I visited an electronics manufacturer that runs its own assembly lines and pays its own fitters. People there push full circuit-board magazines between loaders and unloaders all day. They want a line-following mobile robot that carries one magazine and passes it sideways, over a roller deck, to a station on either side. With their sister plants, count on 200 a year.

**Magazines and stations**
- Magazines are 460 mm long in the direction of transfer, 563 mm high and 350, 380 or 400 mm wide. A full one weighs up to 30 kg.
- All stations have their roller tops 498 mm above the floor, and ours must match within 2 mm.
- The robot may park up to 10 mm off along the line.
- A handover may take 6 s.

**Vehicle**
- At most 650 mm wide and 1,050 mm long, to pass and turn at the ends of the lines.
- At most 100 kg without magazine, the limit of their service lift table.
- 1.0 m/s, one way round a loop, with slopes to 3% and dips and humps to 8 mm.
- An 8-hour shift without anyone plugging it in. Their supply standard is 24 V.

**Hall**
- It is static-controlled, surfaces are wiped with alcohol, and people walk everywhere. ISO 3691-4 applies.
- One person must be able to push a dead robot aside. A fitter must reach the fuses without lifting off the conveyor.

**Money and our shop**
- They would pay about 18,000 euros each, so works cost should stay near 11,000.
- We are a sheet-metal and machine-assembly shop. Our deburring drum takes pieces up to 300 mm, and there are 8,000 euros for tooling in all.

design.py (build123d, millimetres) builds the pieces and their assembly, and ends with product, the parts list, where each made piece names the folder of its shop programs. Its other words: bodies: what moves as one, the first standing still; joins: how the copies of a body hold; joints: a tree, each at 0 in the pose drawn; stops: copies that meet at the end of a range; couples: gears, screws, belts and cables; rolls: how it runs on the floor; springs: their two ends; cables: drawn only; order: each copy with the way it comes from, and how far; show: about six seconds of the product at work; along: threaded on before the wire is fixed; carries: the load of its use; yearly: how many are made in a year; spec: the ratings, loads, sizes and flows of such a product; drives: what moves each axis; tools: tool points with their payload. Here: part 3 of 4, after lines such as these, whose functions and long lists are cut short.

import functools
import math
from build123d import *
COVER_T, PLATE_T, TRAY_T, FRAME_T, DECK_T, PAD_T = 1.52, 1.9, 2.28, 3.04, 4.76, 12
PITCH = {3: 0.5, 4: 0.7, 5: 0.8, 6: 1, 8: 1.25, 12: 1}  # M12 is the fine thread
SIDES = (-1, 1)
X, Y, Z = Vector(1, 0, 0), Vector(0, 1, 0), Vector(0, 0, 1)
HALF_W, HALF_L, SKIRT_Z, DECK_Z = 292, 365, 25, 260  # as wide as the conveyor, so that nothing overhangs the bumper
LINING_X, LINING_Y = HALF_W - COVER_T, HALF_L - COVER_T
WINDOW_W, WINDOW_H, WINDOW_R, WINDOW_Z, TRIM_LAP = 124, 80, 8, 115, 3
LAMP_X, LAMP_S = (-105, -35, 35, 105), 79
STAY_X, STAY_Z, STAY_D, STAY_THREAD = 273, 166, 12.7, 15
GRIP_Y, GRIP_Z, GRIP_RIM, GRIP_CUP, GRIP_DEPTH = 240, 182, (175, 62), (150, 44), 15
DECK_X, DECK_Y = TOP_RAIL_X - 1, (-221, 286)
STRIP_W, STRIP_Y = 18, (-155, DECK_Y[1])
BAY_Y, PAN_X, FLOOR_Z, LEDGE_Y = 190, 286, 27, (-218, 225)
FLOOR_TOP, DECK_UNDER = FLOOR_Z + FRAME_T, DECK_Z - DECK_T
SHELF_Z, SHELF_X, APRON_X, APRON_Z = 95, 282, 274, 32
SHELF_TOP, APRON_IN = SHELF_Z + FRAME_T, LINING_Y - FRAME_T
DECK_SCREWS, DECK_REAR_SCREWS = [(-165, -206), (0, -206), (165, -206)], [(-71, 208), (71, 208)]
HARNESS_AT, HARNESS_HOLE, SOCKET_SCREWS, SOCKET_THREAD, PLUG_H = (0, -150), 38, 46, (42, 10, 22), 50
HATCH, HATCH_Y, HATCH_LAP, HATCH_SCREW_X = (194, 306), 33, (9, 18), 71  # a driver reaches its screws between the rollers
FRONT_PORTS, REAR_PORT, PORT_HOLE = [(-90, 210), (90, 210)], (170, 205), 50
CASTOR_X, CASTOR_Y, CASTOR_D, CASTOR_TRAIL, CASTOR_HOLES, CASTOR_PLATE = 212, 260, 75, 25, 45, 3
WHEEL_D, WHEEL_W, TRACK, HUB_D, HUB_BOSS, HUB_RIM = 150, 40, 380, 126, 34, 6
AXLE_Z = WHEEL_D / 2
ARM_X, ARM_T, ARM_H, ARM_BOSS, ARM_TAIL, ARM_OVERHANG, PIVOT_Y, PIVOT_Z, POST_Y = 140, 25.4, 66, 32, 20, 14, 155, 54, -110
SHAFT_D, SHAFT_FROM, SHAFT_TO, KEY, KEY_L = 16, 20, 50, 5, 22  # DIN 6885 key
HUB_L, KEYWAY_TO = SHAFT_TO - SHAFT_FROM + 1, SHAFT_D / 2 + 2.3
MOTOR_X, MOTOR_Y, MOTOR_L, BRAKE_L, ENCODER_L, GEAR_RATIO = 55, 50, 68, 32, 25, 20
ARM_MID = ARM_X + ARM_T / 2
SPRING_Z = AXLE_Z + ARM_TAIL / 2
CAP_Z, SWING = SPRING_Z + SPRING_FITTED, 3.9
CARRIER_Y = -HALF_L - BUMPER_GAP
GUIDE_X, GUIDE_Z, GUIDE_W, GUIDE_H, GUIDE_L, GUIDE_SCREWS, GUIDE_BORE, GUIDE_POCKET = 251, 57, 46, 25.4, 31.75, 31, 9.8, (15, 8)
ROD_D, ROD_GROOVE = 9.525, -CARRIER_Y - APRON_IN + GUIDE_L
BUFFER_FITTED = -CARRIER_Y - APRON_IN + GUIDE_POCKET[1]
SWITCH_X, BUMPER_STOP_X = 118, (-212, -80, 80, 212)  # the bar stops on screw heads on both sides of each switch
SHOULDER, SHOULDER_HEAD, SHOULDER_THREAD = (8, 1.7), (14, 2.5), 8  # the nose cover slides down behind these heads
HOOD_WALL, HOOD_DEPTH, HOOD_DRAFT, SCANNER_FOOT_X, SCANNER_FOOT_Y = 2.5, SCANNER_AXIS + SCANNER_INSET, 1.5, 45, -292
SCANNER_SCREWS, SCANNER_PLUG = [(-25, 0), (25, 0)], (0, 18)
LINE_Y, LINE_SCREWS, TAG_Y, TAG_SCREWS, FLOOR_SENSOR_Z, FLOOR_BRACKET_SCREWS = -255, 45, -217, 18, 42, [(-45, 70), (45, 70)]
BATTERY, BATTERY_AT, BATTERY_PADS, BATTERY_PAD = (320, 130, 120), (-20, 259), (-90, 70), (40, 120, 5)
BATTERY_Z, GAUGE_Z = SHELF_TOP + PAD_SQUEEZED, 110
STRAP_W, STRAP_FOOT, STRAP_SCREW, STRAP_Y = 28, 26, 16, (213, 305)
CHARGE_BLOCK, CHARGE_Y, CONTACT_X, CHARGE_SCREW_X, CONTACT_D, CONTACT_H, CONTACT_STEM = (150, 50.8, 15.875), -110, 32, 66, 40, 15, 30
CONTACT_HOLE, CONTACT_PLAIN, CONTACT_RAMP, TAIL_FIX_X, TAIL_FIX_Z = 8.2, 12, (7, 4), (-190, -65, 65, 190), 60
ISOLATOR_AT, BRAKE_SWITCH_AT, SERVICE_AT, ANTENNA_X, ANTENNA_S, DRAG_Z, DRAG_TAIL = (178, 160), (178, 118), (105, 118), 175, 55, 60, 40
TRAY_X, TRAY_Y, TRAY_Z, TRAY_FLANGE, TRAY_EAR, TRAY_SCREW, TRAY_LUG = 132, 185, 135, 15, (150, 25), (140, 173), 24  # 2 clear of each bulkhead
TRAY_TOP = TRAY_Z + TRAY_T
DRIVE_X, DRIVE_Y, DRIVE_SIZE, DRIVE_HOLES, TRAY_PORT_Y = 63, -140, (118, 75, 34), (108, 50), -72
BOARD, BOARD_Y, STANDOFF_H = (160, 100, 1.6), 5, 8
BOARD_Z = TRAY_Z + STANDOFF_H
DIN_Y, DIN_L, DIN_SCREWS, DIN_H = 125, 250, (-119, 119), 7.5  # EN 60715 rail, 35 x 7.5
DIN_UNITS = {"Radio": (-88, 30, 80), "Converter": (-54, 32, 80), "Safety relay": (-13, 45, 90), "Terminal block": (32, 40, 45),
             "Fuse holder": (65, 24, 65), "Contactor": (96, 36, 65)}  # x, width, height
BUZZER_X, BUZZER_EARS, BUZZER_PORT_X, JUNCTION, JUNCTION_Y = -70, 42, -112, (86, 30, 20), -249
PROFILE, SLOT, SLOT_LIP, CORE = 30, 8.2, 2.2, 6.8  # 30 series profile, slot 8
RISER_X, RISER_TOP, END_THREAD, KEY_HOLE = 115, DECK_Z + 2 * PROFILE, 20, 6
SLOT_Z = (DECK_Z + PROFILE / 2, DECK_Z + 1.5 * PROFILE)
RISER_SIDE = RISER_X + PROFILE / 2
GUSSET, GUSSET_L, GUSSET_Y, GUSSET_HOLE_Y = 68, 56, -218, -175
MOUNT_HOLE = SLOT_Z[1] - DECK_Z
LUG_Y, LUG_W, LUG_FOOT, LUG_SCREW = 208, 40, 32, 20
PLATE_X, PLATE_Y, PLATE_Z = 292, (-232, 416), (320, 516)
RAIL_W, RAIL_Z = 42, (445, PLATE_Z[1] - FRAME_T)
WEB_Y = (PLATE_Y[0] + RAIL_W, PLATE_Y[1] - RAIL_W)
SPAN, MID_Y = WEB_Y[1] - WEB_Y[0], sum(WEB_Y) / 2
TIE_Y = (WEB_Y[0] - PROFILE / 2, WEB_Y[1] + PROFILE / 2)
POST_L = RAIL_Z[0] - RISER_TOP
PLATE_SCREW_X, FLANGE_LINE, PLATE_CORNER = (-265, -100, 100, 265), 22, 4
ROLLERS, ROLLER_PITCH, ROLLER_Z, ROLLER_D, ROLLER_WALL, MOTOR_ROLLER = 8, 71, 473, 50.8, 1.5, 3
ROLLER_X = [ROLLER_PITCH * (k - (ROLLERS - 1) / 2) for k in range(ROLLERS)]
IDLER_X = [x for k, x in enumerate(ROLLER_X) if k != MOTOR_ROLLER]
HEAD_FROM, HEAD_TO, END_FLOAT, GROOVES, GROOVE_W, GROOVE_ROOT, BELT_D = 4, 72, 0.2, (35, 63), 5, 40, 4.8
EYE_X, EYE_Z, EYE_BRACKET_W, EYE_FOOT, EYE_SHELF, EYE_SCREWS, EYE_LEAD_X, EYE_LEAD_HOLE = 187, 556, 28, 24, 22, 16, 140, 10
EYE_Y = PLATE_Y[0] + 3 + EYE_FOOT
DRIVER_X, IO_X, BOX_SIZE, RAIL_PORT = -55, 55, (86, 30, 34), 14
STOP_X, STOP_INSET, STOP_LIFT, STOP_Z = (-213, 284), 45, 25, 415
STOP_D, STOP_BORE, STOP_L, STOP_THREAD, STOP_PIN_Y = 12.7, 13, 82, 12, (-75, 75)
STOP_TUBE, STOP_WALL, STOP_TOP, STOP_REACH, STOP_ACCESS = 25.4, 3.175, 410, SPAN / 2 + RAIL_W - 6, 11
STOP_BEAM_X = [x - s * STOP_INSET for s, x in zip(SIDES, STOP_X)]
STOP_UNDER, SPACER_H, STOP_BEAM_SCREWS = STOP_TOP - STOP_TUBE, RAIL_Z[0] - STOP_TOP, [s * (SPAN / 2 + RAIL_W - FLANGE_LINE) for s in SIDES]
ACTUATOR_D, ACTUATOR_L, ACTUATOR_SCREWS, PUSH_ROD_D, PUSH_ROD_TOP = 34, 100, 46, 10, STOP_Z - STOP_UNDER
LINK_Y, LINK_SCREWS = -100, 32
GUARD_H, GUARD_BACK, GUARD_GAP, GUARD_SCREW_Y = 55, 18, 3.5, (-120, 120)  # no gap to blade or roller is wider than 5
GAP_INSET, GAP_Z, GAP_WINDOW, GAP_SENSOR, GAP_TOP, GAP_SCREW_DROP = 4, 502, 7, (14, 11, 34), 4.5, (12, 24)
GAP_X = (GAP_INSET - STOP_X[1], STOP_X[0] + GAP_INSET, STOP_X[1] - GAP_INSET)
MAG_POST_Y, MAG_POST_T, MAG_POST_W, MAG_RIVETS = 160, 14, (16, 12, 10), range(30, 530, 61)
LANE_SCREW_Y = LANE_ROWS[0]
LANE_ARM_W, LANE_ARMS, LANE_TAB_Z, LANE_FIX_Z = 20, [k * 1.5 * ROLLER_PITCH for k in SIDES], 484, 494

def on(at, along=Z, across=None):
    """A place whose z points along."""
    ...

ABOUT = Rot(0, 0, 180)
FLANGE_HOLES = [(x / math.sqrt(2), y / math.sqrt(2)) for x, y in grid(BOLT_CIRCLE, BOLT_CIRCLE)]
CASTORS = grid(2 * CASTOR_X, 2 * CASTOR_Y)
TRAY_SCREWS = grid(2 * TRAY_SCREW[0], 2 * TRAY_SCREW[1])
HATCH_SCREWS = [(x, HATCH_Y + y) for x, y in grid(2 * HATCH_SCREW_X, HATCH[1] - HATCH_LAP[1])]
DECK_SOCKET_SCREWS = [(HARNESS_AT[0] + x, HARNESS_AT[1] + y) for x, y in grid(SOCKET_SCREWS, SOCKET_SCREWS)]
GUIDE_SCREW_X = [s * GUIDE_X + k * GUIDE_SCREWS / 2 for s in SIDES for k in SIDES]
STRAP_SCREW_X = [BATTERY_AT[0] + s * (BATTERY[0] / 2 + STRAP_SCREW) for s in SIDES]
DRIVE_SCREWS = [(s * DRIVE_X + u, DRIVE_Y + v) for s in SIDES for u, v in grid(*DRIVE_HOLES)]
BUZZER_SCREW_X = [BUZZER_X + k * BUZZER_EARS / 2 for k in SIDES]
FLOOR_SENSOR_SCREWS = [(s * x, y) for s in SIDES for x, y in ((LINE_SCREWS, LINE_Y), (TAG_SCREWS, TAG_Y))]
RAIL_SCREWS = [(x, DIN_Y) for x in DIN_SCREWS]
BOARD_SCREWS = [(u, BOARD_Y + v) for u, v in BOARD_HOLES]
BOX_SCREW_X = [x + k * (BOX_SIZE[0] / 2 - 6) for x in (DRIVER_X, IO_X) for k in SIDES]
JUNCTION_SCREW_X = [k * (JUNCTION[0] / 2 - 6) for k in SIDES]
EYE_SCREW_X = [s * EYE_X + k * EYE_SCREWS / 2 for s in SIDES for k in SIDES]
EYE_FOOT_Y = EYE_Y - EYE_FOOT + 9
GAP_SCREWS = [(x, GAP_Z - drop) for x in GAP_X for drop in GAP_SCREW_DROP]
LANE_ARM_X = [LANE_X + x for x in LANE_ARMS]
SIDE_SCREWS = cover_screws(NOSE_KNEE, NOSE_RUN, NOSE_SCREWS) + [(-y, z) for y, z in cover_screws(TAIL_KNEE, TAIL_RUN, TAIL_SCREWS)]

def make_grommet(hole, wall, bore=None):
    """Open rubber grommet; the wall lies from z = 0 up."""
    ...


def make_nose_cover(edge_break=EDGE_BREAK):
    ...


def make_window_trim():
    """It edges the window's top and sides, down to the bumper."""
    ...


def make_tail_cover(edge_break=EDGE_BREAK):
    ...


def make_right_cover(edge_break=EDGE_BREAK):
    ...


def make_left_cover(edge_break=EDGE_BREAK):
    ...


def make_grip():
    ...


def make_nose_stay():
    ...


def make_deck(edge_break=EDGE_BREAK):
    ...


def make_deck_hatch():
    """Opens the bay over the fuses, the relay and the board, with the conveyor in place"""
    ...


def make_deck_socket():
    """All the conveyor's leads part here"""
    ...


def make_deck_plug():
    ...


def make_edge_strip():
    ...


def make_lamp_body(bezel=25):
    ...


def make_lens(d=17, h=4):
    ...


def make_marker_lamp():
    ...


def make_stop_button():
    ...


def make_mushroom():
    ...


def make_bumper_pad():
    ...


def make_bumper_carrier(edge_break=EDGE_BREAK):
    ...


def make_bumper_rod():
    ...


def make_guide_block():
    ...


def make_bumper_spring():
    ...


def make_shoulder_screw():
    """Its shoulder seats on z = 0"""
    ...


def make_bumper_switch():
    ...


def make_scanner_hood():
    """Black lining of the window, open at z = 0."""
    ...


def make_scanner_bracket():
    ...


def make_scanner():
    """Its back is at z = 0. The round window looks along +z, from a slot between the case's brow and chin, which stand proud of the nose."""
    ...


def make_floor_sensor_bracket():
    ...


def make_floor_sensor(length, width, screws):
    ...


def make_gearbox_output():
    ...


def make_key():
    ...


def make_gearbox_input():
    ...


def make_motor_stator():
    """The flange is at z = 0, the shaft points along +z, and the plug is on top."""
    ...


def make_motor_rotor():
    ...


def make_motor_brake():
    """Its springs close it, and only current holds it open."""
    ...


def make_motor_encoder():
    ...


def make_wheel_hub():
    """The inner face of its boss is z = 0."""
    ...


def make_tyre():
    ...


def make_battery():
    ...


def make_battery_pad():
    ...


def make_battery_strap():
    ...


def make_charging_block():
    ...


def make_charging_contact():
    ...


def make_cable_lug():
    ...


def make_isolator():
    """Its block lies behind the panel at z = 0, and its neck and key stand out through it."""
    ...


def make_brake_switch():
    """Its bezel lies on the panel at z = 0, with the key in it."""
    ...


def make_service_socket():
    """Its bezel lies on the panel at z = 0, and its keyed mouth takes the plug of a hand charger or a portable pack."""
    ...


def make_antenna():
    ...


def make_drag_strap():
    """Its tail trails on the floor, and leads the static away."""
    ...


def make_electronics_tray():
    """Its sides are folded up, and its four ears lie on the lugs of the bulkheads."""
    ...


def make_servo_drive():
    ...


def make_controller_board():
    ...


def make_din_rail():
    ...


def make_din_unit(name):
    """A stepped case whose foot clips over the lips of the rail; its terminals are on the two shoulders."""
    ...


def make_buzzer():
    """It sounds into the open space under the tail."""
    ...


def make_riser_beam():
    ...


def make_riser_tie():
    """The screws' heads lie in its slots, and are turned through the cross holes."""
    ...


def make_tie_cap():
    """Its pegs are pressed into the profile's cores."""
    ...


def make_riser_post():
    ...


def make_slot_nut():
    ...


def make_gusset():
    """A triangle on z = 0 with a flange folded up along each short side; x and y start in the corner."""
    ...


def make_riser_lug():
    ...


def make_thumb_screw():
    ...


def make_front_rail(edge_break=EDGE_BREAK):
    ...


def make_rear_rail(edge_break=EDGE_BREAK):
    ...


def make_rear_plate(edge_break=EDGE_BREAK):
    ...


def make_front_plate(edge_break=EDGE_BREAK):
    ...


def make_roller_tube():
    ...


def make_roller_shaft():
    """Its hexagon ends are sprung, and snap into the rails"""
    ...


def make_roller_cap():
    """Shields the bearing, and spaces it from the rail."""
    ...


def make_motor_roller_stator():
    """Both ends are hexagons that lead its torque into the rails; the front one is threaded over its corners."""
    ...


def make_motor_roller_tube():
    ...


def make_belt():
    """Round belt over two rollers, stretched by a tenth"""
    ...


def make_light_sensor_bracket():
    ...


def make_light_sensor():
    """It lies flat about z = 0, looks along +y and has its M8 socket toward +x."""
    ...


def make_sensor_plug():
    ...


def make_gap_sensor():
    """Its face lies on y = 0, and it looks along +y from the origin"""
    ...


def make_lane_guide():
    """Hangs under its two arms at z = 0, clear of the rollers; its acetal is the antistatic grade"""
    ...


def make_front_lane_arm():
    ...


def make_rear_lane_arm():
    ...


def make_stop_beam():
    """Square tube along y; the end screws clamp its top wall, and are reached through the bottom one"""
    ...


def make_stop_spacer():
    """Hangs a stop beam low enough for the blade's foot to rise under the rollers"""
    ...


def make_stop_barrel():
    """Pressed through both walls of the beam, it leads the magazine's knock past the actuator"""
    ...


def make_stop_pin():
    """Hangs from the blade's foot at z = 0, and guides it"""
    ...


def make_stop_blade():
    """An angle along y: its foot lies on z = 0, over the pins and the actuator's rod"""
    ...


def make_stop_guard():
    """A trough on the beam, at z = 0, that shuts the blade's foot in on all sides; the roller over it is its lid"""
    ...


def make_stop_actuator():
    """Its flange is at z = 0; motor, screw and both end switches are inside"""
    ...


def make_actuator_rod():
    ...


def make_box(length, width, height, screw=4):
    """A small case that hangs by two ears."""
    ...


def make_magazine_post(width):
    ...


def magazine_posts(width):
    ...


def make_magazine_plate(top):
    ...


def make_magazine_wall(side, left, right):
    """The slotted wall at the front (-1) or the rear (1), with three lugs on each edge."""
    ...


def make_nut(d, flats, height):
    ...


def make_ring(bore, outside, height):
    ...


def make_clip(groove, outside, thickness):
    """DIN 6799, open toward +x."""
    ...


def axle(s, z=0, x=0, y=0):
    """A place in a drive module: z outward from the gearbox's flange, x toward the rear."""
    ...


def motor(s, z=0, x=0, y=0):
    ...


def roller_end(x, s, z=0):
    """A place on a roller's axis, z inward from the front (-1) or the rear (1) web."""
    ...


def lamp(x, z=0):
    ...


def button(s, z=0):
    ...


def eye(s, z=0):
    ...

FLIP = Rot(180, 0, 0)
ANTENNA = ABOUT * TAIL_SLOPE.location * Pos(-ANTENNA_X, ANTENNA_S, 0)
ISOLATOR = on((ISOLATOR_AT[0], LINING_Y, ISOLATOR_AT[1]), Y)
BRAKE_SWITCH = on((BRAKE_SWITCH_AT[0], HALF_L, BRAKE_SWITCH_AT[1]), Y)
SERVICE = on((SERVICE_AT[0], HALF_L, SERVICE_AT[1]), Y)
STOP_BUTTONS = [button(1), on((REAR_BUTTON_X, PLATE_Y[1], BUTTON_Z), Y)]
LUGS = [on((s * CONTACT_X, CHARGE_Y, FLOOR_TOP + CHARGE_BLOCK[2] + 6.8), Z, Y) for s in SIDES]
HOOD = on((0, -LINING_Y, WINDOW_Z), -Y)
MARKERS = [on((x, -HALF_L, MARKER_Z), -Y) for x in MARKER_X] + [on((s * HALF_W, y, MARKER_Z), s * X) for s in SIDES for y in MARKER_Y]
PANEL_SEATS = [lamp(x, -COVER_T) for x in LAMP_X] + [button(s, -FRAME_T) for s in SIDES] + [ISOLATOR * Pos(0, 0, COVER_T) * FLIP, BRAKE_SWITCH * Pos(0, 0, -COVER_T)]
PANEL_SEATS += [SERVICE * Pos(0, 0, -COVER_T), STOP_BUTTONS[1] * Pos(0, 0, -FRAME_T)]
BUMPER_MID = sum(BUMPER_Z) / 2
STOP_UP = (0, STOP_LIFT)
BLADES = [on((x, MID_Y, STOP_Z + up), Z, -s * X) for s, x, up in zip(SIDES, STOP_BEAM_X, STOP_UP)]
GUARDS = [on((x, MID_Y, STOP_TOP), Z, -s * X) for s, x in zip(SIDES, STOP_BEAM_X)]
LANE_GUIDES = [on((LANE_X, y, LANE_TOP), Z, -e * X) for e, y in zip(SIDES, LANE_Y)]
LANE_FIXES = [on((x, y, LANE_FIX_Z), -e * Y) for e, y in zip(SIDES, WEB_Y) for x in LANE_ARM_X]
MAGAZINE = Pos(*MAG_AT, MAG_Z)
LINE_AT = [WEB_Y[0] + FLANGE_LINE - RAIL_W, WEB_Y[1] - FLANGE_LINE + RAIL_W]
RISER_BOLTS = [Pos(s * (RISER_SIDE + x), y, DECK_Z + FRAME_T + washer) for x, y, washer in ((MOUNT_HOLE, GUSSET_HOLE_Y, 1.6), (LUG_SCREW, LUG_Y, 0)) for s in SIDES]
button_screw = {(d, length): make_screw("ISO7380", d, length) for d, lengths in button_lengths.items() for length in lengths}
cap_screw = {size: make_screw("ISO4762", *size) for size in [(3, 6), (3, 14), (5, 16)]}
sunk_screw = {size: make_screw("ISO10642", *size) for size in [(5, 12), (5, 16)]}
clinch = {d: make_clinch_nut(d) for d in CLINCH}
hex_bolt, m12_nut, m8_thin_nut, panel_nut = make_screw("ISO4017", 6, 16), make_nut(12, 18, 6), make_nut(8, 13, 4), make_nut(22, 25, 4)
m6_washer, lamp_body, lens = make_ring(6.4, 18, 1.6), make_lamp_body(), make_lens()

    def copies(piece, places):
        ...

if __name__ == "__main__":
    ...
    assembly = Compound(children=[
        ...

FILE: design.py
        *copies(make_gearbox_output(), [axle(s) for s in SIDES]),  # Gearbox output
        *copies(make_gearbox_input(), [motor(s) for s in SIDES]),  # Gearbox input
        *copies(button_screw[5, 35], [axle(s, ARM_T, x, y) for s in SIDES for x, y in FLANGE_HOLES]),  # Gearbox screw
        *copies(make_motor_stator(), [motor(s) for s in SIDES]),  # Motor stator
        *copies(make_motor_rotor(), [motor(s) for s in SIDES]),  # Motor rotor
        *copies(make_motor_brake(), [motor(s, -MOTOR_L) for s in SIDES]),  # Motor brake
        *copies(make_motor_encoder(), [motor(s, -MOTOR_L - BRAKE_L) for s in SIDES]),  # Motor encoder
        *copies(cap_screw[5, 16], [motor(s, -7, x, y) * FLIP for s in SIDES for x, y in FLANGE_HOLES]),  # Motor screw
        *copies(make_key(), [axle(s) * on((SHAFT_D / 2 - 3, 0, (SHAFT_FROM + SHAFT_TO) / 2), X, Z) for s in SIDES]),  # Wheel key
        *copies(make_wheel_hub(), [axle(s, SHAFT_FROM) for s in SIDES]),  # Wheel hub
        *copies(make_tyre(), [axle(s, TRACK / 2 - ARM_X) for s in SIDES]),  # Tyre
        *copies(make_ring(5.5, 25, 3), [axle(s, SHAFT_FROM + HUB_L) for s in SIDES]),  # Wheel washer
        *copies(cap_screw[5, 16], [axle(s, SHAFT_FROM + HUB_L + 3) for s in SIDES]),  # Wheel screw

        Location() * make_floor_sensor_bracket(),  # Floor sensor bracket-1
        Pos(0, LINE_Y, FLOOR_SENSOR_Z) * make_floor_sensor(150, 26, LINE_SCREWS),  # Line sensor-1
        Pos(0, TAG_Y, FLOOR_SENSOR_Z) * make_floor_sensor(50, 36, TAG_SCREWS),  # Tag reader-1
        *copies(button_screw[4, 10], [Pos(x, y, FLOOR_SENSOR_Z + PLATE_T) for x, y in FLOOR_SENSOR_SCREWS]),  # Floor sensor screw
        *copies(button_screw[5, 8], [on((x, -BAY_Y - PLATE_T, z), -Y) for x, z in FLOOR_BRACKET_SCREWS] + [on((0, BAY_Y + 2, DRAG_Z), Y)]),  # Bulkhead screw
        Location() * make_drag_strap(),  # Drag strap-1
        HOOD * make_scanner_hood(),  # Scanner hood-1
        HOOD * Pos(0, 0, -HOOD_DEPTH) * make_scanner(),  # Scanner-1
        Location() * make_scanner_bracket(),  # Scanner bracket-1
        *copies(button_screw[4, 12], [HOOD * on((x, y, -HOOD_DEPTH - HOOD_WALL - PLATE_T), -Z) for x, y in SCANNER_SCREWS]),  # Scanner screw
        *copies(button_screw[5, 8], [Pos(s * SCANNER_FOOT_X, SCANNER_FOOT_Y, SHELF_TOP + PLATE_T) for s in SIDES]),  # Scanner bracket screw
        Pos(0, JUNCTION_Y, SHELF_TOP) * FLIP * make_box(*JUNCTION),  # Nose junction-1
        *copies(clinch[4], [on((x, JUNCTION_Y, SHELF_Z), -Z) for x in JUNCTION_SCREW_X]),  # Junction nut
        *copies(button_screw[4, 10], [Pos(x, JUNCTION_Y, SHELF_TOP + 3) for x in JUNCTION_SCREW_X]),  # Junction screw

        *copies(make_battery_pad(), [Pos(x, BATTERY_AT[1], SHELF_TOP) for x in BATTERY_PADS]),  # Battery pad
        Pos(*BATTERY_AT, BATTERY_Z) * make_battery(),  # Battery-1
        *copies(make_battery_strap(), [Pos(BATTERY_AT[0], y, SHELF_TOP) for y in STRAP_Y]),  # Battery strap
        *copies(button_screw[5, 8], [Pos(x, y, SHELF_TOP + PLATE_T) for x in STRAP_SCREW_X for y in STRAP_Y]),  # Strap screw
        on((0, CHARGE_Y, FLOOR_TOP), -Z) * make_charging_block(),  # Charging block-1
        *copies(make_charging_contact(), [on((s * CONTACT_X, CHARGE_Y, FLOOR_TOP), -Z) for s in SIDES]),  # Charging contact
        *copies(make_nut(8, 13, 6.8), [Pos(s * CONTACT_X, CHARGE_Y, FLOOR_TOP + CHARGE_BLOCK[2]) for s in SIDES]),  # Contact nut
        *copies(make_cable_lug(), LUGS),  # Cable lug

        *copies(m8_thin_nut, [place * Pos(0, 0, 1) for place in LUGS]),  # Lug lock nut
        *copies(button_screw[5, 16], [on((s * CHARGE_SCREW_X, CHARGE_Y, FLOOR_Z), -Z) for s in SIDES]),  # Charging block screw

        Location() * make_electronics_tray(),  # Electronics tray-1
        *copies(clinch[4], [on((x, y, TRAY_Z), -Z) for x, y in DRIVE_SCREWS + RAIL_SCREWS]),  # Tray nut
        *copies(clinch[5], [on((x, y, TRAY_Z - FRAME_T), -Z) for x, y in TRAY_SCREWS]),  # Tray end nut
        *copies(button_screw[5, 10], [Pos(x, y, TRAY_TOP) for x, y in TRAY_SCREWS]),  # Tray screw
        *copies(make_grommet(PORT_HOLE, TRAY_T), [Pos(s * MOTOR_X, TRAY_PORT_Y, TRAY_Z) for s in SIDES]),  # Tray grommet
        *copies(make_servo_drive(), [Pos(s * DRIVE_X, DRIVE_Y, TRAY_TOP) for s in SIDES]),  # Servo drive
        *copies(button_screw[4, 8], [Pos(x, y, TRAY_TOP + t) for spots, t in ((DRIVE_SCREWS, 3), (RAIL_SCREWS, 1)) for x, y in spots]),  # Equipment screw
        *copies(make_ring(3, 4.2, STANDOFF_H), [Pos(x, y, TRAY_Z) for x, y in BOARD_SCREWS]),  # Board standoff
        Pos(0, BOARD_Y, BOARD_Z) * make_controller_board(),  # Controller board-1
        *copies(cap_screw[3, 6], [Pos(x, y, BOARD_Z + BOARD[2]) for x, y in BOARD_SCREWS]),  # Board screw
        Pos(0, DIN_Y, TRAY_TOP) * make_din_rail(),  # Mounting rail-1
        Pos(DIN_UNITS["Radio"][0], DIN_Y, TRAY_TOP) * make_din_unit("Radio"),  # Radio-1
        Pos(DIN_UNITS["Converter"][0], DIN_Y, TRAY_TOP) * make_din_unit("Converter"),  # Converter-1
        Pos(DIN_UNITS["Safety relay"][0], DIN_Y, TRAY_TOP) * make_din_unit("Safety relay"),  # Safety relay-1
        Pos(DIN_UNITS["Terminal block"][0], DIN_Y, TRAY_TOP) * make_din_unit("Terminal block"),  # Terminal block-1
        Pos(DIN_UNITS["Contactor"][0], DIN_Y, TRAY_TOP) * make_din_unit("Contactor"),  # Contactor-1
        Pos(DIN_UNITS["Fuse holder"][0], DIN_Y, TRAY_TOP) * make_din_unit("Fuse holder"),  # Fuse holder-1
        on((BUZZER_X, BAY_Y, DRAG_Z), Y) * make_buzzer(),  # Buzzer-1
        *copies(clinch[4], [on((x, BAY_Y - FRAME_T, DRAG_Z), -Y) for x in BUZZER_SCREW_X]),  # Buzzer nut
        *copies(button_screw[4, 8], [on((x, BAY_Y + 2, DRAG_Z), Y) for x in BUZZER_SCREW_X]),  # Buzzer screw
        on((BUZZER_PORT_X, BAY_Y, DRAG_Z), -Y) * make_grommet(RAIL_PORT, FRAME_T),  # Buzzer grommet-1

        Location() * make_nose_cover(),  # Nose cover-1
        on((0, -HALF_L, WINDOW_Z), -Y) * make_window_trim(),  # Window trim-1
        ABOUT * make_tail_cover(),  # Tail cover-1
        Location() * make_left_cover(),  # Left cover-1
        Location() * make_right_cover(),  # Right cover-1
        *copies(clinch[4], [on((s * (LINING_X - COVER_T), y, z), -s * X) for s in SIDES for y, z in SIDE_SCREWS]),  # Cover nut
        *copies(button_screw[4, 6], [on((s * HALF_W, y, z), s * X) for s in SIDES for y, z in SIDE_SCREWS]),  # Cover screw
        *copies(make_grip(), [on((s * HALF_W, GRIP_Y, GRIP_Z), s * X) for s in SIDES]),  # Grip
        *copies(make_nose_stay(), [on((s * STAY_X, -BAY_Y, STAY_Z), -Y) for s in SIDES]),  # Nose stay
        *copies(button_screw[6, 16], [on((s * STAY_X, FRAME_T - BAY_Y, STAY_Z), Y) for s in SIDES]),  # Stay screw
        *copies(button_screw[6, 12], [on((s * STAY_X, -HALF_L, STAY_Z), -Y) for s in SIDES]),  # Nose screw
        *copies(button_screw[5, 8], [on((x, HALF_L, TAIL_FIX_Z), Y) for x in TAIL_FIX_X]),  # Tail screw
        *copies(lamp_body, [lamp(x) for x in LAMP_X]),  # Lamp body
        lamp(LAMP_X[0]) * lens,  # Red lens-1
        *copies(lens, [lamp(x) for x in LAMP_X[1:3]]),  # Amber lens
        lamp(LAMP_X[3]) * lens,  # Green lens-1
        *copies(panel_nut, [place * FLIP for place in PANEL_SEATS]),  # Panel nut
        *copies(make_marker_lamp(), MARKERS),  # Marker lamp
        *copies(m8_thin_nut, [place * Pos(0, 0, -COVER_T) * FLIP for place in MARKERS]),  # Marker nut
        ISOLATOR * make_isolator(),  # Isolator-1
        BRAKE_SWITCH * make_brake_switch(),  # Brake release switch-1
        SERVICE * make_service_socket(),  # Service socket-1
        ANTENNA * make_antenna(),  # Antenna-1
        ANTENNA * Pos(0, 0, -COVER_T) * FLIP * m12_nut,  # Antenna nut-1
        Pos(0, 0, DECK_Z) * make_deck(),  # Deck-1
        *copies(sunk_screw[5, 12], [Pos(x, y, DECK_Z) for x, y in DECK_SCREWS]),  # Deck screw
        *copies(button_screw[5, 12], [Pos(x, y, DECK_Z) for x, y in DECK_REAR_SCREWS]),  # Deck rear screw
        *copies(clinch[6], [on((s * (RISER_SIDE + MOUNT_HOLE), GUSSET_HOLE_Y, DECK_UNDER), -Z) for s in SIDES]),  # Deck nut
        Pos(0, HATCH_Y, DECK_Z) * make_deck_hatch(),  # Deck hatch-1
        Pos(*HARNESS_AT, DECK_Z) * make_deck_socket(),  # Deck socket-1
        Pos(*HARNESS_AT, DECK_Z) * make_deck_plug(),  # Deck plug-1
        *copies(clinch[4], [on((x, y, DECK_UNDER), -Z) for x, y in HATCH_SCREWS + DECK_SOCKET_SCREWS]),  # Hatch nut
        *copies(button_screw[4, 10], [Pos(x, y, DECK_Z + TRAY_T) for x, y in HATCH_SCREWS]),  # Hatch screw
        *copies(button_screw[4, 12], [Pos(x, y, DECK_Z + 4) for x, y in DECK_SOCKET_SCREWS]),  # Socket screw
        *copies(make_edge_strip(), [Pos(s * (DECK_X - STRIP_W / 2), sum(STRIP_Y) / 2, DECK_Z) for s in SIDES]),  # Edge strip

        Pos(0, CARRIER_Y - DECK_T, BUMPER_MID) * make_bumper_pad(),  # Bumper pad-1
        on((0, CARRIER_Y - DECK_T, BUMPER_MID), -Y) * make_bumper_carrier(),  # Bumper carrier-1
        *copies(make_bumper_rod(), [on((s * GUIDE_X, CARRIER_Y, GUIDE_Z), Y) for s in SIDES]),  # Bumper rod
        *copies(sunk_screw[5, 16], [on((s * GUIDE_X, CARRIER_Y - DECK_T, GUIDE_Z), -Y) for s in SIDES]),  # Rod screw
        *copies(make_clip(8, 16, 1), [on((s * GUIDE_X, CARRIER_Y + ROD_GROOVE, GUIDE_Z), Y, Z) for s in SIDES]),  # Rod clip
        *copies(make_bumper_spring(), [on((s * GUIDE_X, CARRIER_Y, GUIDE_Z), Y) for s in SIDES]),  # Bumper spring
        *copies(make_guide_block(), [on((s * GUIDE_X, -APRON_IN, GUIDE_Z), -Y) for s in SIDES]),  # Guide block
        *copies(button_screw[5, 20], [on((x, -LINING_Y, GUIDE_Z), -Y) for x in GUIDE_SCREW_X]),  # Guide screw
        *copies(make_shoulder_screw(), [on((x, -LINING_Y, GUIDE_Z), -Y) for x in BUMPER_STOP_X]),  # Bumper stop screw
        *copies(make_bumper_switch(), [on((s * SWITCH_X, -HALF_L - 2, GUIDE_Z), -Y) for s in SIDES]),  # Bumper switch
        *copies(m12_nut, [on((s * SWITCH_X, -APRON_IN, GUIDE_Z), Y) for s in SIDES]),  # Switch nut

        *copies(make_riser_beam(), [on((s * RISER_X, MID_Y, DECK_Z + PROFILE), Y) for s in SIDES]),  # Riser beam
        *copies(make_riser_tie(), [on((0, y, DECK_Z + PROFILE), X) for y in TIE_Y]),  # Riser tie
        *copies(make_tie_cap(), [on((s * RISER_SIDE, TIE_Y[1], DECK_Z + PROFILE), s * X) for s in SIDES]),  # Tie cap
        *copies(make_riser_post(), [Pos(s * RISER_X, y, RISER_TOP + POST_L / 2) for y in TIE_Y for s in SIDES]),  # Riser post
        *copies(button_screw[8, 20], [on((s * RISER_X, y + e * SLOT_LIP, z), e * Y) for e, y in zip(SIDES, WEB_Y) for s in SIDES for z in SLOT_Z]),  # Beam screw
        *copies(button_screw[8, 20], [on((s * RISER_X, y, RISER_TOP - SLOT_LIP), -Z) for y in TIE_Y for s in SIDES]),  # Post foot screw
        *copies(button_screw[8, 20], [Pos(s * RISER_X, y, RAIL_Z[0] + FRAME_T) for y in TIE_Y for s in SIDES]),  # Post top screw
        *copies(make_slot_nut(), [on((s * (RISER_SIDE - SLOT_LIP), y, SLOT_Z[1]), s * X, Z) for y in (GUSSET_HOLE_Y, LUG_Y) for s in SIDES]),  # Slot nut
        *copies(make_gusset(), [on((s * RISER_SIDE, GUSSET_Y, DECK_Z), Y, Z if s > 0 else -X) for s in SIDES]),  # Gusset
        *copies(button_screw[6, 10], [on((s * (RISER_SIDE + FRAME_T), GUSSET_HOLE_Y, SLOT_Z[1]), s * X) for s in SIDES]),  # Gusset screw
        *copies(make_riser_lug(), [on((s * RISER_SIDE, LUG_Y, DECK_Z), Z, s * X) for s in SIDES]),  # Riser lug
        *copies(make_thumb_screw(), [on((s * (RISER_SIDE + FRAME_T), LUG_Y, SLOT_Z[1]), s * X) for s in SIDES]),  # Thumb screw
        *copies(m6_washer, [Pos(s * (RISER_SIDE + MOUNT_HOLE), GUSSET_HOLE_Y, DECK_Z + FRAME_T) for s in SIDES]),  # Gusset washer
        *copies(hex_bolt, RISER_BOLTS),  # Riser bolt

        Pos(0, WEB_Y[0], 0) * make_front_rail(),  # Front rail-1
        Pos(0, WEB_Y[1], 0) * ABOUT * make_rear_rail(),  # Rear rail-1
        Pos(0, PLATE_Y[0], 0) * make_front_plate(),  # Front plate-1
        Pos(0, PLATE_Y[1], 0) * ABOUT * make_rear_plate(),  # Rear plate-1
        *copies(clinch[5], [on((x, y, RAIL_Z[1] - FRAME_T), -Z) for y in LINE_AT for x in PLATE_SCREW_X]),  # Plate nut
        *copies(clinch[5], [Pos(x, y, RAIL_Z[0] + FRAME_T) for y in LINE_AT for x in STOP_BEAM_X]),  # Stop beam nut
        *copies(clinch[4], [Pos(x, LINE_AT[0], RAIL_Z[0] + FRAME_T) for x in BOX_SCREW_X]),  # Module nut
        *copies(button_screw[5, 10], [Pos(x, y, PLATE_Z[1]) for y in LINE_AT for x in PLATE_SCREW_X]),  # Plate screw
        *copies(make_roller_tube(), [roller_end(x, -1) for x in IDLER_X]),  # Roller tube
        *copies(make_roller_shaft(), [roller_end(x, -1) for x in IDLER_X]),  # Roller shaft
        *copies(make_roller_cap(), [roller_end(x, s) for x in IDLER_X for s in SIDES]),  # Roller cap
        roller_end(ROLLER_X[MOTOR_ROLLER], -1) * make_motor_roller_stator(),  # Motor roller stator-1
        roller_end(ROLLER_X[MOTOR_ROLLER], -1) * make_motor_roller_tube(),  # Motor roller tube-1
        roller_end(ROLLER_X[MOTOR_ROLLER], -1, -FRAME_T) * FLIP * m12_nut,  # Motor roller nut-1
        *copies(make_belt(), [roller_end(x, -1, GROOVES[k % 2]) for k, x in enumerate(ROLLER_X[:-1])]),  # Belt
        *copies(make_stop_beam(), [Pos(x, MID_Y, STOP_UNDER + STOP_TUBE / 2) for x in STOP_BEAM_X]),  # Stop beam
        *copies(make_stop_spacer(), [Pos(x, y, STOP_TOP) for x in STOP_BEAM_X for y in LINE_AT]),  # Stop spacer
        *copies(button_screw[5, 45], [on((x, y, STOP_TOP - STOP_WALL), -Z) for x in STOP_BEAM_X for y in LINE_AT]),  # Stop beam screw
        *copies(make_stop_barrel(), [Pos(x, MID_Y + y, STOP_TOP) for x in STOP_BEAM_X for y in STOP_PIN_Y]),  # Stop barrel
        *copies(make_stop_actuator(), [Pos(x, MID_Y, STOP_UNDER) for x in STOP_BEAM_X]),  # Stop actuator
        *copies(make_actuator_rod(), [Pos(x, MID_Y, STOP_UNDER + up) for x, up in zip(STOP_BEAM_X, STOP_UP)]),  # Actuator rod
        *copies(button_screw[4, 10], [on((x, MID_Y + k * ACTUATOR_SCREWS / 2, STOP_UNDER - 4), -Z) for x in STOP_BEAM_X for k in SIDES]),  # Actuator screw
        *copies(make_stop_guard(), GUARDS),  # Stop guard
        *copies(button_screw[4, 6], [place * Pos(0, y, COVER_T) for place in GUARDS for y in GUARD_SCREW_Y]),  # Guard screw
        *copies(make_stop_blade(), BLADES),  # Stop blade
        *copies(make_stop_pin(), [place * Pos(0, y) for place in BLADES for y in STOP_PIN_Y]),  # Stop pin
        *copies(button_screw[6, 12], [place * Pos(0, y, FRAME_T) for place in BLADES for y in (*STOP_PIN_Y, 0)]),  # Blade screw
        *copies(make_lane_guide(), LANE_GUIDES),  # Lane guide
        *copies(make_front_lane_arm(), [Pos(x, WEB_Y[0], 0) for x in LANE_ARM_X]),  # Front lane arm
        *copies(make_rear_lane_arm(), [Pos(x, WEB_Y[1], 0) * ABOUT for x in LANE_ARM_X]),  # Rear lane arm
        *copies(button_screw[4, 10], [place * Pos(x, LANE_SCREW_Y, FRAME_T) for place in LANE_GUIDES for x in LANE_ARMS]),  # Lane guide screw
        *copies(clinch[5], [place * Pos(0, 0, FRAME_T) for place in LANE_FIXES]),  # Lane arm nut
        *copies(button_screw[5, 10], [place * Pos(0, 0, -FRAME_T) * FLIP for place in LANE_FIXES]),  # Lane arm screw
        *copies(make_gap_sensor(), [Pos(x, WEB_Y[0] - FRAME_T, GAP_Z) for x in GAP_X]),  # Gap sensor
        *copies(cap_screw[3, 14], [on((x, WEB_Y[0] - FRAME_T - GAP_SENSOR[1], z), -Y) for x, z in GAP_SCREWS]),  # Gap sensor screw
        *copies(make_box(LINK_SCREWS + 12, 22, 36, 3), [on((x, LINK_Y, STOP_UNDER), Z, Y) for x in STOP_BEAM_X]),  # Station link
        *copies(button_screw[3, 6], [on((x, LINK_Y + k * LINK_SCREWS / 2, STOP_UNDER - 3), -Z) for x in STOP_BEAM_X for k in SIDES]),  # Link screw
        Pos(DRIVER_X, LINE_AT[0], RAIL_Z[0]) * make_box(*BOX_SIZE),  # Roller driver-1
        Pos(IO_X, LINE_AT[0], RAIL_Z[0]) * make_box(*BOX_SIZE),  # Input output module-1
        *copies(button_screw[4, 10], [on((x, LINE_AT[0], RAIL_Z[0] - 3), -Z) for x in BOX_SCREW_X]),  # Module screw
        *copies(make_grommet(RAIL_PORT, FRAME_T), [Pos(k * EYE_LEAD_X, LINE_AT[0], RAIL_Z[0]) for k in (-1, 0, 1)]),  # Rail grommet
        *copies(make_grommet(EYE_LEAD_HOLE, 2 * FRAME_T, 3), [Pos(s * EYE_LEAD_X, LINE_AT[0], RAIL_Z[1] - FRAME_T) for s in SIDES]),  # Lead grommet
        button(-1) * make_lamp_body(30),  # Reset button-1
        button(-1) * make_lens(22, 6),  # Reset cap-1
        *copies(make_stop_button(), STOP_BUTTONS),  # Stop button
        *copies(make_mushroom(), STOP_BUTTONS),  # Stop mushroom
        *copies(make_light_sensor_bracket(), [Pos(s * EYE_X, EYE_Y, PLATE_Z[1]) for s in SIDES]),  # Light sensor bracket
        *copies(button_screw[3, 6], [Pos(x, EYE_FOOT_Y, PLATE_Z[1] + FRAME_T) for x in EYE_SCREW_X]),  # Bracket screw
        *copies(make_light_sensor(), [eye(s) for s in SIDES]),  # Light sensor
        *copies(cap_screw[3, 14], [Pos(x, EYE_Y + EYE_SHELF - 8, EYE_Z + 11) for x in EYE_SCREW_X]),  # Light sensor screw
        *copies(make_sensor_plug(), [eye(s) * on((41, -4, 0), X) for s in SIDES]),  # Sensor plug

        MAGAZINE * make_magazine_plate(top=False),  # Magazine base-1
        MAGAZINE * make_magazine_plate(top=True),  # Magazine top-1
        MAGAZINE * make_magazine_wall(-1, -204, 190),  # Magazine front wall-1
        MAGAZINE * make_magazine_wall(1, -222, 222),  # Magazine rear wall-1
        *copies(make_magazine_post(MAG_POST_W[0]), [MAGAZINE * place for place in magazine_posts(MAG_POST_W[0])]),  # Magazine corner post
        *copies(make_magazine_post(MAG_POST_W[1]), [MAGAZINE * place for place in magazine_posts(MAG_POST_W[1])]),  # Magazine rib
        *copies(make_magazine_post(MAG_POST_W[2]), [MAGAZINE * place for place in magazine_posts(MAG_POST_W[2])]),  # Magazine bar
    ])


def some(name, *numbers):
    return [f"{name}-{n}" for n in numbers]


def span(name, first, last):
    return some(name, *range(first, last + 1))


def made(name, material, finish=None, **more):
    return {name: {"folder": name.lower().replace(" ", "_"), "material": material, "finish": finish or material, **more}}


def bought(what, names, finish=None, **more):
    return {name: {"bought": what, **({"finish": finish} if finish else {}), **more} for name in names.split(", ")}


def thread(male, d, start, end, pitch=None):
    """start and end are points, or heights on the z axis."""
    start, end = [list(p) if isinstance(p, tuple) else [0, 0, p] for p in (start, end)]
    return {"male": male, "d": d, "pitch": pitch or PITCH[d], "from": start, "to": end}


def put(parts, way=None, travel=40):
    parts = [parts] if isinstance(parts, str) else parts
    return {"put": parts, "from": list(way), "travel": travel} if way else {"put": parts}


def led(parts, *moves):
    return {"put": parts, "path": [list(move) for move in moves]}


def group(name, steps, way, travel):
    return [{"group": name, "steps": steps}, put("@" + name, way, travel)]


def joined(how, parts, to):
    return [[part, other, how] for part, other in zip(parts, [to] * len(parts) if isinstance(to, str) else to)]


def hinge(name, parent, at, axis, **more):
    return {"name": name, "type": "hinge", "on": parent, "moves": name, "at": list(at), "axis": list(axis), **more}


def slide(name, at, axis, reach, **more):
    return {"name": name, "type": "slide", "on": "frame", "moves": name, "at": list(at), "axis": list(axis), "range": list(reach), **more}


STEEL, STAINLESS, ALLOY, GREY = "mild steel S235", "stainless steel 304", "aluminium 6061-T6", "#8d9096 paint"
HARD = "hardened stainless steel 420"  # clinch nuts for stainless sheet
GEARBOX = "right-angle planetary gearbox 20:1, 60 mm flange, sealed, 800 N radial"
SERVO = "brushless servo motor 24 V 150 W 3000 rpm with spring brake and 2500 line encoder"
CASTOR, PILOT_LAMP = "swivel castor 75 x 25, plate 60 x 60, 60 kg", "LED pilot lamp 22 mm 24 V 20 mA"
DRUM = "motor roller 50.8 x 564, 24 V 40 W, planetary gear 35:1, Hall sensors, 11 mm hexagon axle"
IDLER = "stainless conveyor roller 50.8 x 564 with belt grooves, ball bearings and a sprung 11 mm hexagon axle"
ACTUATOR = "tubular linear actuator 24 V 0.8 A, 150 N, 30 mm/s, 25 mm stroke, self-locking, two end switches with signal leads"
RACK = "circuit-board magazine 460 x 350 x 563, 50 slots"
RESET, E_STOP = "illuminated push button 22 mm 24 V, white", "emergency stop button 22 mm, two normally closed contacts, 24 V 3 A"

pieces = {
    **made("Chassis pan", STEEL, GREY), **made("Front shelf", STEEL, GREY), **made("Rear shelf", STEEL, GREY), **made("Top rail", STEEL, GREY),
    **made("Floor rib", STEEL, GREY), **made("Tray lug", STEEL, GREY),
    **made("Nose cover", STAINLESS), **made("Tail cover", STAINLESS), **made("Left cover", STAINLESS), **made("Right cover", STAINLESS),
    **made("Nose stay", ALLOY), **made("Deck", "aluminium 5052-H32"), **made("Deck hatch", "aluminium 5052-H32"),
    **made("Edge strip", "rubber EPDM", "black rubber"), **made("Window trim", "rubber EPDM", "black rubber"),
    **made("Scanner hood", "ABS", "black plastic"), **made("Scanner bracket", STAINLESS), **made("Floor sensor bracket", STAINLESS),
    **made("Bumper pad", "foam", "#d9b924 plastic"), **made("Bumper carrier", STEEL, "black paint"), **made("Bumper rod", "stainless steel 303"),
    **made("Guide block", "acetal (POM)", "black plastic"), **made("Bumper spring", "spring steel"),
    **made("Clevis", ALLOY), **made("Swing arm", ALLOY), **made("Pivot pin", "alloy steel 42CrMo4", "blackened steel"),
    **made("Post foot", "free-cutting steel 11SMnPb30", "zinc steel"),
    **made("Spring cap", ALLOY), **made("Suspension spring", "spring steel"), **made("Travel pad", "rubber NBR", "black rubber"),
    **made("Wheel hub", ALLOY), **made("Tyre", "rubber NBR", "#b4482a plastic"),
    **made("Battery pad", "foam", "black rubber"), **made("Battery strap", STAINLESS),
    **made("Charging block", "acetal (POM)", "black plastic"), **made("Charging contact", "brass C360"),
    **made("Electronics tray", "aluminium 5052-H32"), **made("Controller board", "FR4", "green plastic"),
    **made("Riser beam", "aluminium 6063-T6"), **made("Riser tie", "aluminium 6063-T6"), **made("Riser post", "aluminium 6063-T6"),
    **made("Gusset", STAINLESS), **made("Riser lug", STEEL, "black paint"),
    **made("Front rail", STAINLESS), **made("Rear rail", STAINLESS), **made("Front plate", "aluminium 5052-H32"), **made("Rear plate", "aluminium 5052-H32"),
    **made("Stop beam", "aluminium 6063-T6"), **made("Stop barrel", "brass C360", "nickel"), **made("Stop pin", "alloy steel 42CrMo4", "blackened steel"),
    **made("Stop spacer", ALLOY), **made("Stop blade", STAINLESS), **made("Stop guard", STAINLESS), **made("Light sensor bracket", STAINLESS),
    **made("Lane guide", "acetal (POM)", "black plastic"), **made("Front lane arm", STEEL, "black paint"), **made("Rear lane arm", STEEL, "black paint"),

    **bought("CLINCH M4", "Tray nut, Junction nut, Buzzer nut, Hatch nut"), **bought("CLINCH M6", "Castor nut, Lug nut, Deck nut"),
    **bought("CLINCH M5", "Ledge nut, Bulkhead nut, Shelf nut, Apron nut, Tray end nut, Lane arm nut"),
    **bought("CLINCH M4", "Cover nut, Module nut", HARD, material=HARD), **bought("CLINCH M5", "Plate nut, Stop beam nut", HARD, material=HARD),
    **bought("ISO7380 M3x6", "Link screw, Bracket screw", STAINLESS), **bought("ISO7380 M4x6", "Cover screw, Guard screw", STAINLESS),
    **bought("ISO7380 M4x8", "Equipment screw, Buzzer screw"),
    **bought("ISO7380 M4x10", "Floor sensor screw, Junction screw, Module screw, Hatch screw, Actuator screw, Lane guide screw"),
    **bought("ISO7380 M4x12", "Scanner screw, Socket screw"),
    **bought("ISO7380 M5x8", "Bulkhead screw, Strap screw, Scanner bracket screw"), **bought("ISO7380 M5x8", "Tail screw", STAINLESS),
    **bought("ISO7380 M5x10", "Plate screw", STAINLESS), **bought("ISO7380 M5x10", "Tray screw, Lane arm screw"), **bought("ISO7380 M5x12", "Deck rear screw"),
    **bought("ISO7380 M5x16", "Charging block screw"), **bought("ISO7380 M5x20", "Guide screw"), **bought("ISO7380 M5x35", "Gearbox screw"),
    **bought("ISO7380 M6x10", "Gusset screw"), **bought("ISO7380 M6x12", "Castor screw"), **bought("ISO7380 M6x12", "Nose screw", "black paint"),
    **bought("ISO7380 M5x45", "Stop beam screw"), **bought("ISO7380 M6x12", "Blade screw", STAINLESS), **bought("ISO7380 M6x16", "Clevis screw, Stay screw"),
    **bought("ISO7380 M8x20", "Beam screw, Post foot screw, Post top screw"),
    **bought("ISO4762 M3x6", "Board screw"), **bought("ISO4762 M3x14", "Light sensor screw, Gap sensor screw"),
    **bought("ISO4762 M5x16", "Motor screw, Wheel screw"),
    **bought("ISO10642 M5x12", "Deck screw"), **bought("ISO10642 M5x16", "Rod screw"), **bought("ISO4017 M6x16", "Riser bolt", "zinc steel"),
    **bought("ISO4017 M8x160", "Spring post"),
    **bought("ISO4035 M12x1", "Antenna nut, Switch nut, Motor roller nut"), **bought("ISO4035 M8x0.75", "Marker nut"),
    **bought("ISO4032 M8", "Contact nut"), **bought("ISO4035 M8", "Lug lock nut"), **bought("ISO7040 M8", "Preload nut"),
    **bought("DIN6799 9", "Pivot clip"), **bought("DIN6799 8", "Rod clip"), **bought("STANDOFF M3x8", "Board standoff"),
    **bought("ISO2338 6x12", "Clevis dowel"),
    **bought("small-head diamond locating pin, head 6 x 3, shank 8 s6 x 9, hardened", "Clevis diamond pin", "steel", material="steel"),
    **bought("low-head shoulder screw M5 x 8, shoulder 8 x 1.7", "Bumper stop screw", STAINLESS, material=STAINLESS, threads=[thread(True, 5, 0, -SHOULDER_THREAD)]),
    **bought("large washer ISO 7093 M6", "Gusset washer", "zinc steel", material="steel"),
    **bought("ring terminal M8 for 4 mm2", "Cable lug", "copper", material="copper"),
    **bought("shaft end washer 5.5 x 25 x 3", "Wheel washer", "zinc steel", material="steel"),
    **bought("parallel key DIN 6885 A 5 x 5 x 22", "Wheel key", "steel", material="steel"),
    **bought("flanged sintered bronze bush 12 x 16 x 12", "Pivot bush", "bronze", material="bronze"),
    **bought("panel nut M22 x 1", "Panel nut", "nickel", material="brass", threads=[thread(False, 22, 0, 4, 1)]),
    **bought("slot nut M6 for slot 8", "Slot nut", "zinc steel", material="steel", threads=[thread(False, 6, 1.6, -5.4)]),
    **bought("long thumb screw M6 x 11", "Thumb screw", "black plastic", material="steel", grams=30, threads=[thread(True, 6, 0, -11)]),
    **bought("ribbed plug for square tube 25.4", "Rail plug", "black plastic", material="HDPE"),
    **bought("end cap for slotted profile 30 x 60", "Tie cap", "black plastic", material="PA6"),
    **bought("adhesive flush pull 175 x 62", "Grip", STAINLESS, material=STAINLESS),
    **bought("rubber grommet 50 x 3", "Bulkhead grommet", "black rubber", material="rubber"),
    **bought("rubber grommet 50 x 2", "Tray grommet", "black rubber", material="rubber"),
    **bought("rubber grommet 25 x 3", "Shelf grommet", "black rubber", material="rubber"),
    **bought("keyed flange socket M42, 19 poles, 24 V 15 A", "Deck socket", "black plastic", material="PA6", grams=60, threads=[thread(True, *SOCKET_THREAD, 1.5)]),
    **bought("keyed cable plug M42, 19 poles, 24 V 15 A", "Deck plug", "black plastic", material="PA6", grams=80, threads=[thread(False, *SOCKET_THREAD, 1.5)]),
    **bought("antistatic drag strap 20 x 2", "Drag strap", "black rubber", material="rubber"),
    **bought("round polyurethane belt 4.8 x 257", "Belt", "#2f8f5b plastic", material="rubber"),
    **bought(f"mounting rail EN 60715 35 x 7.5 x {DIN_L}", "Mounting rail", "zinc steel", material="steel"),
    **bought(CASTOR, "Castor plate, Castor fork", "zinc steel", material="steel"), **bought(CASTOR, "Castor wheel", "grey plastic", material="PA6", grams=190),

    **bought(GEARBOX, "Gearbox housing", "aluminium", material="aluminium", grams=1250,
             threads=[thread(False, 5, (x, y, 0), (x, y, -12)) for x, y in FLANGE_HOLES] + [
        thread(False, 5, (MOTOR_Y, y, MOTOR_X - ARM_X + z), (MOTOR_Y - 12, y, MOTOR_X - ARM_X + z)) for y, z in FLANGE_HOLES]),
    **bought(GEARBOX, "Gearbox output", "steel", material="steel", grams=550, threads=[thread(False, 5, SHAFT_TO, SHAFT_TO - 13)]),
    **bought(GEARBOX, "Gearbox input", "steel", material="steel", grams=180),
    **bought(SERVO, "Motor stator", "black paint", material="aluminium", grams=750), **bought(SERVO, "Motor rotor", "steel", material="steel", grams=330),
    **bought(SERVO, "Motor brake", "dark grey paint", material="steel", grams=400), **bought(SERVO, "Motor encoder", "black plastic", material="PA6", grams=80),
    **bought(DRUM, "Motor roller stator", "steel", material="steel", grams=1700, threads=[thread(True, 12, 0, -14, 1)]),
    **bought(DRUM, "Motor roller tube", STAINLESS, material=STAINLESS, grams=1400),
    **bought(IDLER, "Roller tube", STAINLESS, material=STAINLESS, grams=1150), **bought(IDLER, "Roller shaft", "zinc steel", material="steel", grams=480),
    **bought(IDLER, "Roller cap", "black plastic", material="PA6"),
    **bought(ACTUATOR, "Stop actuator", "black paint", material="aluminium", grams=340),
    **bought(ACTUATOR, "Actuator rod", STAINLESS, material=STAINLESS, grams=60, threads=[thread(False, 6, PUSH_ROD_TOP, PUSH_ROD_TOP - STOP_THREAD)]),
    **bought("LiFePO4 battery pack 24 V 40 Ah with protection board, charge gauge on CAN, thermistor, 50 A fuse and two fused one-way charge ports", "Battery",
             "#27456e plastic", material="ABS", grams=10000),
    **bought("servo drive 24 V 10 A, 30 A peak, CAN with a switchable terminator, separate logic supply, encoder and brake outputs, safe torque off", "Servo drive",
             "dark grey paint", material="aluminium", grams=380),
    **bought("wireless serial client 2.4 and 5 GHz with an RS-232 port, 24 V 4 W", "Radio", "dark grey plastic", material="PC", grams=220),
    **bought("DC converter 24 V to stabilised 24 V 120 W", "Converter", "aluminium", material="aluminium", grams=480),
    **bought("configurable two-channel safety relay 24 V 3 W, with a latching stop, a self-resetting stop and a speed monitor for two encoders", "Safety relay",
             "yellow plastic", material="PC", grams=300),
    **bought("distribution terminal block 24 V 40 A, with a return bar and blade fuses of 15, 15 and 10 A", "Terminal block",
             "grey plastic", material="PA6", grams=120),
    **bought("DC contactor 24 V 60 A, coil 4 W", "Contactor", "white plastic", material="PA6", grams=320),
    **bought("three-way blade fuse holder 32 V, with fuses of 30, 7.5 and 2 A", "Fuse holder", "black plastic", material="PA6", grams=90),
    **bought("piezo buzzer 24 V 15 mA", "Buzzer", "black plastic", material="ABS", grams=15),
    **bought("battery isolator key switch 24 V 63 A", "Isolator", "red plastic", material="PA6", grams=130, threads=[thread(True, 22, 0, 10, 1)]),
    **bought("key switch 22 mm 24 V 3 A, two-pole change-over with centre off, and two break contacts", "Brake release switch", "chrome", material="brass", grams=60,
             threads=[thread(True, 22, 0, -20, 1)]),
    **bought("keyed panel socket 22 mm, four poles, 24 V 10 A", "Service socket", "black plastic", material="PA6", grams=30, threads=[thread(True, 22, 0, -20, 1)]),
    **bought("stud antenna 2.4 and 5 GHz", "Antenna", "black plastic", material="ASA", grams=40, threads=[thread(True, 12, 0, -12, 1)]),
    **bought("safety laser scanner 24 V 5 W, two safe outputs, switchable fields", "Scanner", "#0c1418 plastic", material="PC", grams=500,
             threads=[thread(False, 4, (x, y, 0), (x, y, 9)) for x, y in SCANNER_SCREWS]),
    **bought("line guide sensor 24 V 2 W, 16 points", "Line sensor", "black paint", material="aluminium", grams=180,
             threads=[thread(False, 4, (s * LINE_SCREWS, 0, 0), (s * LINE_SCREWS, 0, -9)) for s in SIDES]),
    **bought("RFID tag reader 24 V 1 W", "Tag reader", "yellow plastic", material="PA6", grams=70,
             threads=[thread(False, 4, (s * TAG_SCREWS, 0, 0), (s * TAG_SCREWS, 0, -9)) for s in SIDES]),
    **bought("inductive safety sensor M12, 6 mm, off when damped, 24 V 10 mA", "Bumper switch", "nickel", material="brass", grams=30,
             threads=[thread(True, 12, 0, -34, 1)]),
    **bought(PILOT_LAMP, "Lamp body", "chrome", material="brass", grams=25, threads=[thread(True, 22, 0, -20, 1)]),
    **bought(PILOT_LAMP, "Red lens", "#8e1230 plastic", material="PC"), **bought(PILOT_LAMP, "Amber lens", "#e2a85a plastic", material="PC"),
    **bought(PILOT_LAMP, "Green lens", "#48d070 plastic", material="PC"),
    **bought("LED marker lamp 8 mm 24 V 20 mA, amber", "Marker lamp", "#ffc060 plastic", material="PC", grams=4, threads=[thread(True, 8, 0, -12, 0.75)]),
    **bought(RESET, "Reset button", "chrome", material="brass", grams=35, threads=[thread(True, 22, 0, -20, 1)]),
    **bought(RESET, "Reset cap", "white plastic", material="PC"),
    **bought(E_STOP, "Stop button", "#e09a3c plastic", material="PA6", grams=45, threads=[thread(True, 22, 0, -16, 1)]),
    **bought(E_STOP, "Stop mushroom", "#b8322e plastic", material="PA6", grams=15),
    **bought("diffuse light sensor 24 V 20 mA, M8 socket", "Light sensor", "#b83a50 plastic", material="ABS", grams=15,
             threads=[thread(True, 8, (41, -4, 0), (47, -4, 0), 1)]),
    **bought("flat diffuse light sensor with background suppression at 115 mm, 24 V 20 mA", "Gap sensor", "black plastic", material="ABS", grams=12),
    **bought("sensor plug M8, four poles", "Sensor plug", "white plastic", material="PA6", grams=8, threads=[thread(False, 8, 0, 6, 1)]),
    **bought("terminal junction box, 12 ways", "Nose junction", "grey plastic", material="PA6", grams=60),
    **bought("rubber grommet 14 x 3", "Rail grommet, Buzzer grommet", "black rubber", material="rubber"),
    **bought("rubber cable grip grommet 10 x 6 for a 3 mm lead", "Lead grommet", "black rubber", material="rubber"),
    **bought("optical station link 24 V 1 W", "Station link", "black plastic", material="PC", grams=60),
    **bought("motor roller driver 24 V 3 A, 6 A peak", "Roller driver", "dark grey plastic", material="PC", grams=110),
    **bought("CAN input output module 24 V, with a switchable terminator and two reversing outputs of 3 A", "Input output module", "grey plastic", material="PC",
             grams=130),
    **bought(RACK, "Magazine base, Magazine top", "#34373c plastic", material="PS", grams=1500, prop=True),
    **bought(RACK, "Magazine front wall, Magazine rear wall", "#0b0c10 plastic", material="PS", grams=1500, prop=True),
    **bought(RACK, "Magazine corner post, Magazine rib, Magazine bar", "aluminium", material="aluminium", prop=True),
}

HANDS = list(zip(SIDES, (1, 2), ("left", "right")))
CASTOR_NAMES = ["front left", "rear left", "front right", "rear right"]
ROLLER_NAMES = ["rollers" if k == MOTOR_ROLLER else f"idler {k + (k < MOTOR_ROLLER)}" for k in range(ROLLERS)]
ROLLER_TUBES = ["Motor roller tube-1" if k == MOTOR_ROLLER else f"Roller tube-{k + (k < MOTOR_ROLLER)}" for k in range(ROLLERS)]
MAGAZINE_PARTS = ["Magazine base-1", "Magazine top-1", "Magazine front wall-1", "Magazine rear wall-1"] + [
    *span("Magazine corner post", 1, 3), *span("Magazine rib", 1, 3), "Magazine bar-1"]
IDLERS = range(1, ROLLERS)

bodies = {"frame": []}
joints, drives, couples, stops, springs = [], [], [], [], []
for s, n, hand in HANDS:
    bodies[f"{hand} arm"] = [f"{name}-{n}" for name in ("Swing arm", "Gearbox housing", "Motor stator", "Motor brake", "Motor encoder")] + [
        *span("Pivot bush", 2 * n - 1, 2 * n), *span("Gearbox screw", 4 * n - 3, 4 * n), *span("Motor screw", 4 * n - 3, 4 * n)]
    bodies[f"{hand} wheel"] = [f"{name}-{n}" for name in ("Wheel hub", "Tyre", "Gearbox output", "Wheel key", "Wheel washer", "Wheel screw")]
    bodies[f"{hand} rotor"] = [f"Motor rotor-{n}", f"Gearbox input-{n}"]
    bodies[f"{hand} stop"] = [f"Stop blade-{n}", f"Actuator rod-{n}", *span("Stop pin", 2 * n - 1, 2 * n), *span("Blade screw", 3 * n - 2, 3 * n)]
    joints += [hinge(f"{hand} arm", "frame", (s * ARM_MID, PIVOT_Y, PIVOT_Z), X, range=[-SWING, SWING]),
               hinge(f"{hand} wheel", f"{hand} arm", (s * TRACK / 2, 0, AXLE_Z), X),
               hinge(f"{hand} rotor", f"{hand} arm", (s * MOTOR_X, MOTOR_Y, AXLE_Z), Y),
               slide(f"{hand} stop", (STOP_BEAM_X[n - 1], MID_Y, STOP_Z), Z, (-STOP_UP[n - 1], STOP_LIFT - STOP_UP[n - 1]))]
    drives += [{"joint": f"{hand} wheel", "by": [f"Motor stator-{n}", f"Motor rotor-{n}"], "rated": 8.6, "peak": 25, "speed": 900, "brake": True},
               {"joint": f"{hand} stop", "by": [f"Stop actuator-{n}", f"Actuator rod-{n}"], "rated": 150, "peak": 150, "speed": 30}]
    couples += [{"follows": f"{hand} rotor", "drive": f"{hand} wheel", "ratio": s * GEAR_RATIO, "between": [f"Gearbox input-{n}", f"Gearbox output-{n}"],
                 "unit": True}]
    stops += [{"joint": f"{hand} arm", "at": SWING, "between": [f"Swing arm-{n}", f"Travel pad-{n}"]},
              {"joint": f"{hand} arm", "at": -SWING, "between": [f"Swing arm-{n}", f"Travel pad-{n + 2}"]}]
    stops += [{"joint": f"{hand} stop", "at": at - STOP_UP[n - 1], "between": [f"Actuator rod-{n}", f"Stop actuator-{n}"]} for at in (0, STOP_LIFT)]
    springs += [{"copy": f"Suspension spring-{n}", "from": [f"{hand} arm", [s * ARM_MID, POST_Y, SPRING_Z]], "to": ["frame", [s * ARM_MID, POST_Y, CAP_Z]]},
                {"copy": f"Bumper spring-{n}", "from": ["bumper", [s * GUIDE_X, CARRIER_Y, GUIDE_Z]],
                 "to": ["frame", [s * GUIDE_X, CARRIER_Y + BUFFER_FITTED, GUIDE_Z]]}]
for n, (name, (x, y)) in enumerate(zip(CASTOR_NAMES, CASTORS), 1):
    bodies[f"{name} swivel"], bodies[f"{name} castor"] = [f"Castor fork-{n}"], [f"Castor wheel-{n}"]
    joints += [hinge(f"{name} swivel", "frame", (x, y, SHELF_Z - 10), Z), hinge(f"{name} castor", f"{name} swivel", (x, y + CASTOR_TRAIL, CASTOR_D / 2), X)]
bodies["rollers"] = ["Motor roller tube-1"]
for n in IDLERS:
    bodies[f"idler {n}"] = [f"Roller tube-{n}"]
joints += [hinge(name, "frame", (x, MID_Y, ROLLER_Z), Y) for name, x in zip(ROLLER_NAMES, ROLLER_X)]
drives += [{"joint": "rollers", "by": ["Motor roller stator-1", "Motor roller tube-1"], "rated": 3, "peak": 6, "speed": 456}]
for k in [*range(MOTOR_ROLLER - 1, -1, -1), *range(MOTOR_ROLLER + 1, ROLLERS)]:
    source = k + 1 if k < MOTOR_ROLLER else k - 1
    couples += [{"follows": ROLLER_NAMES[k], "drive": ROLLER_NAMES[source], "between": [ROLLER_TUBES[k], ROLLER_TUBES[source]],
                 "belt": f"Belt-{min(k, source) + 1}"}]
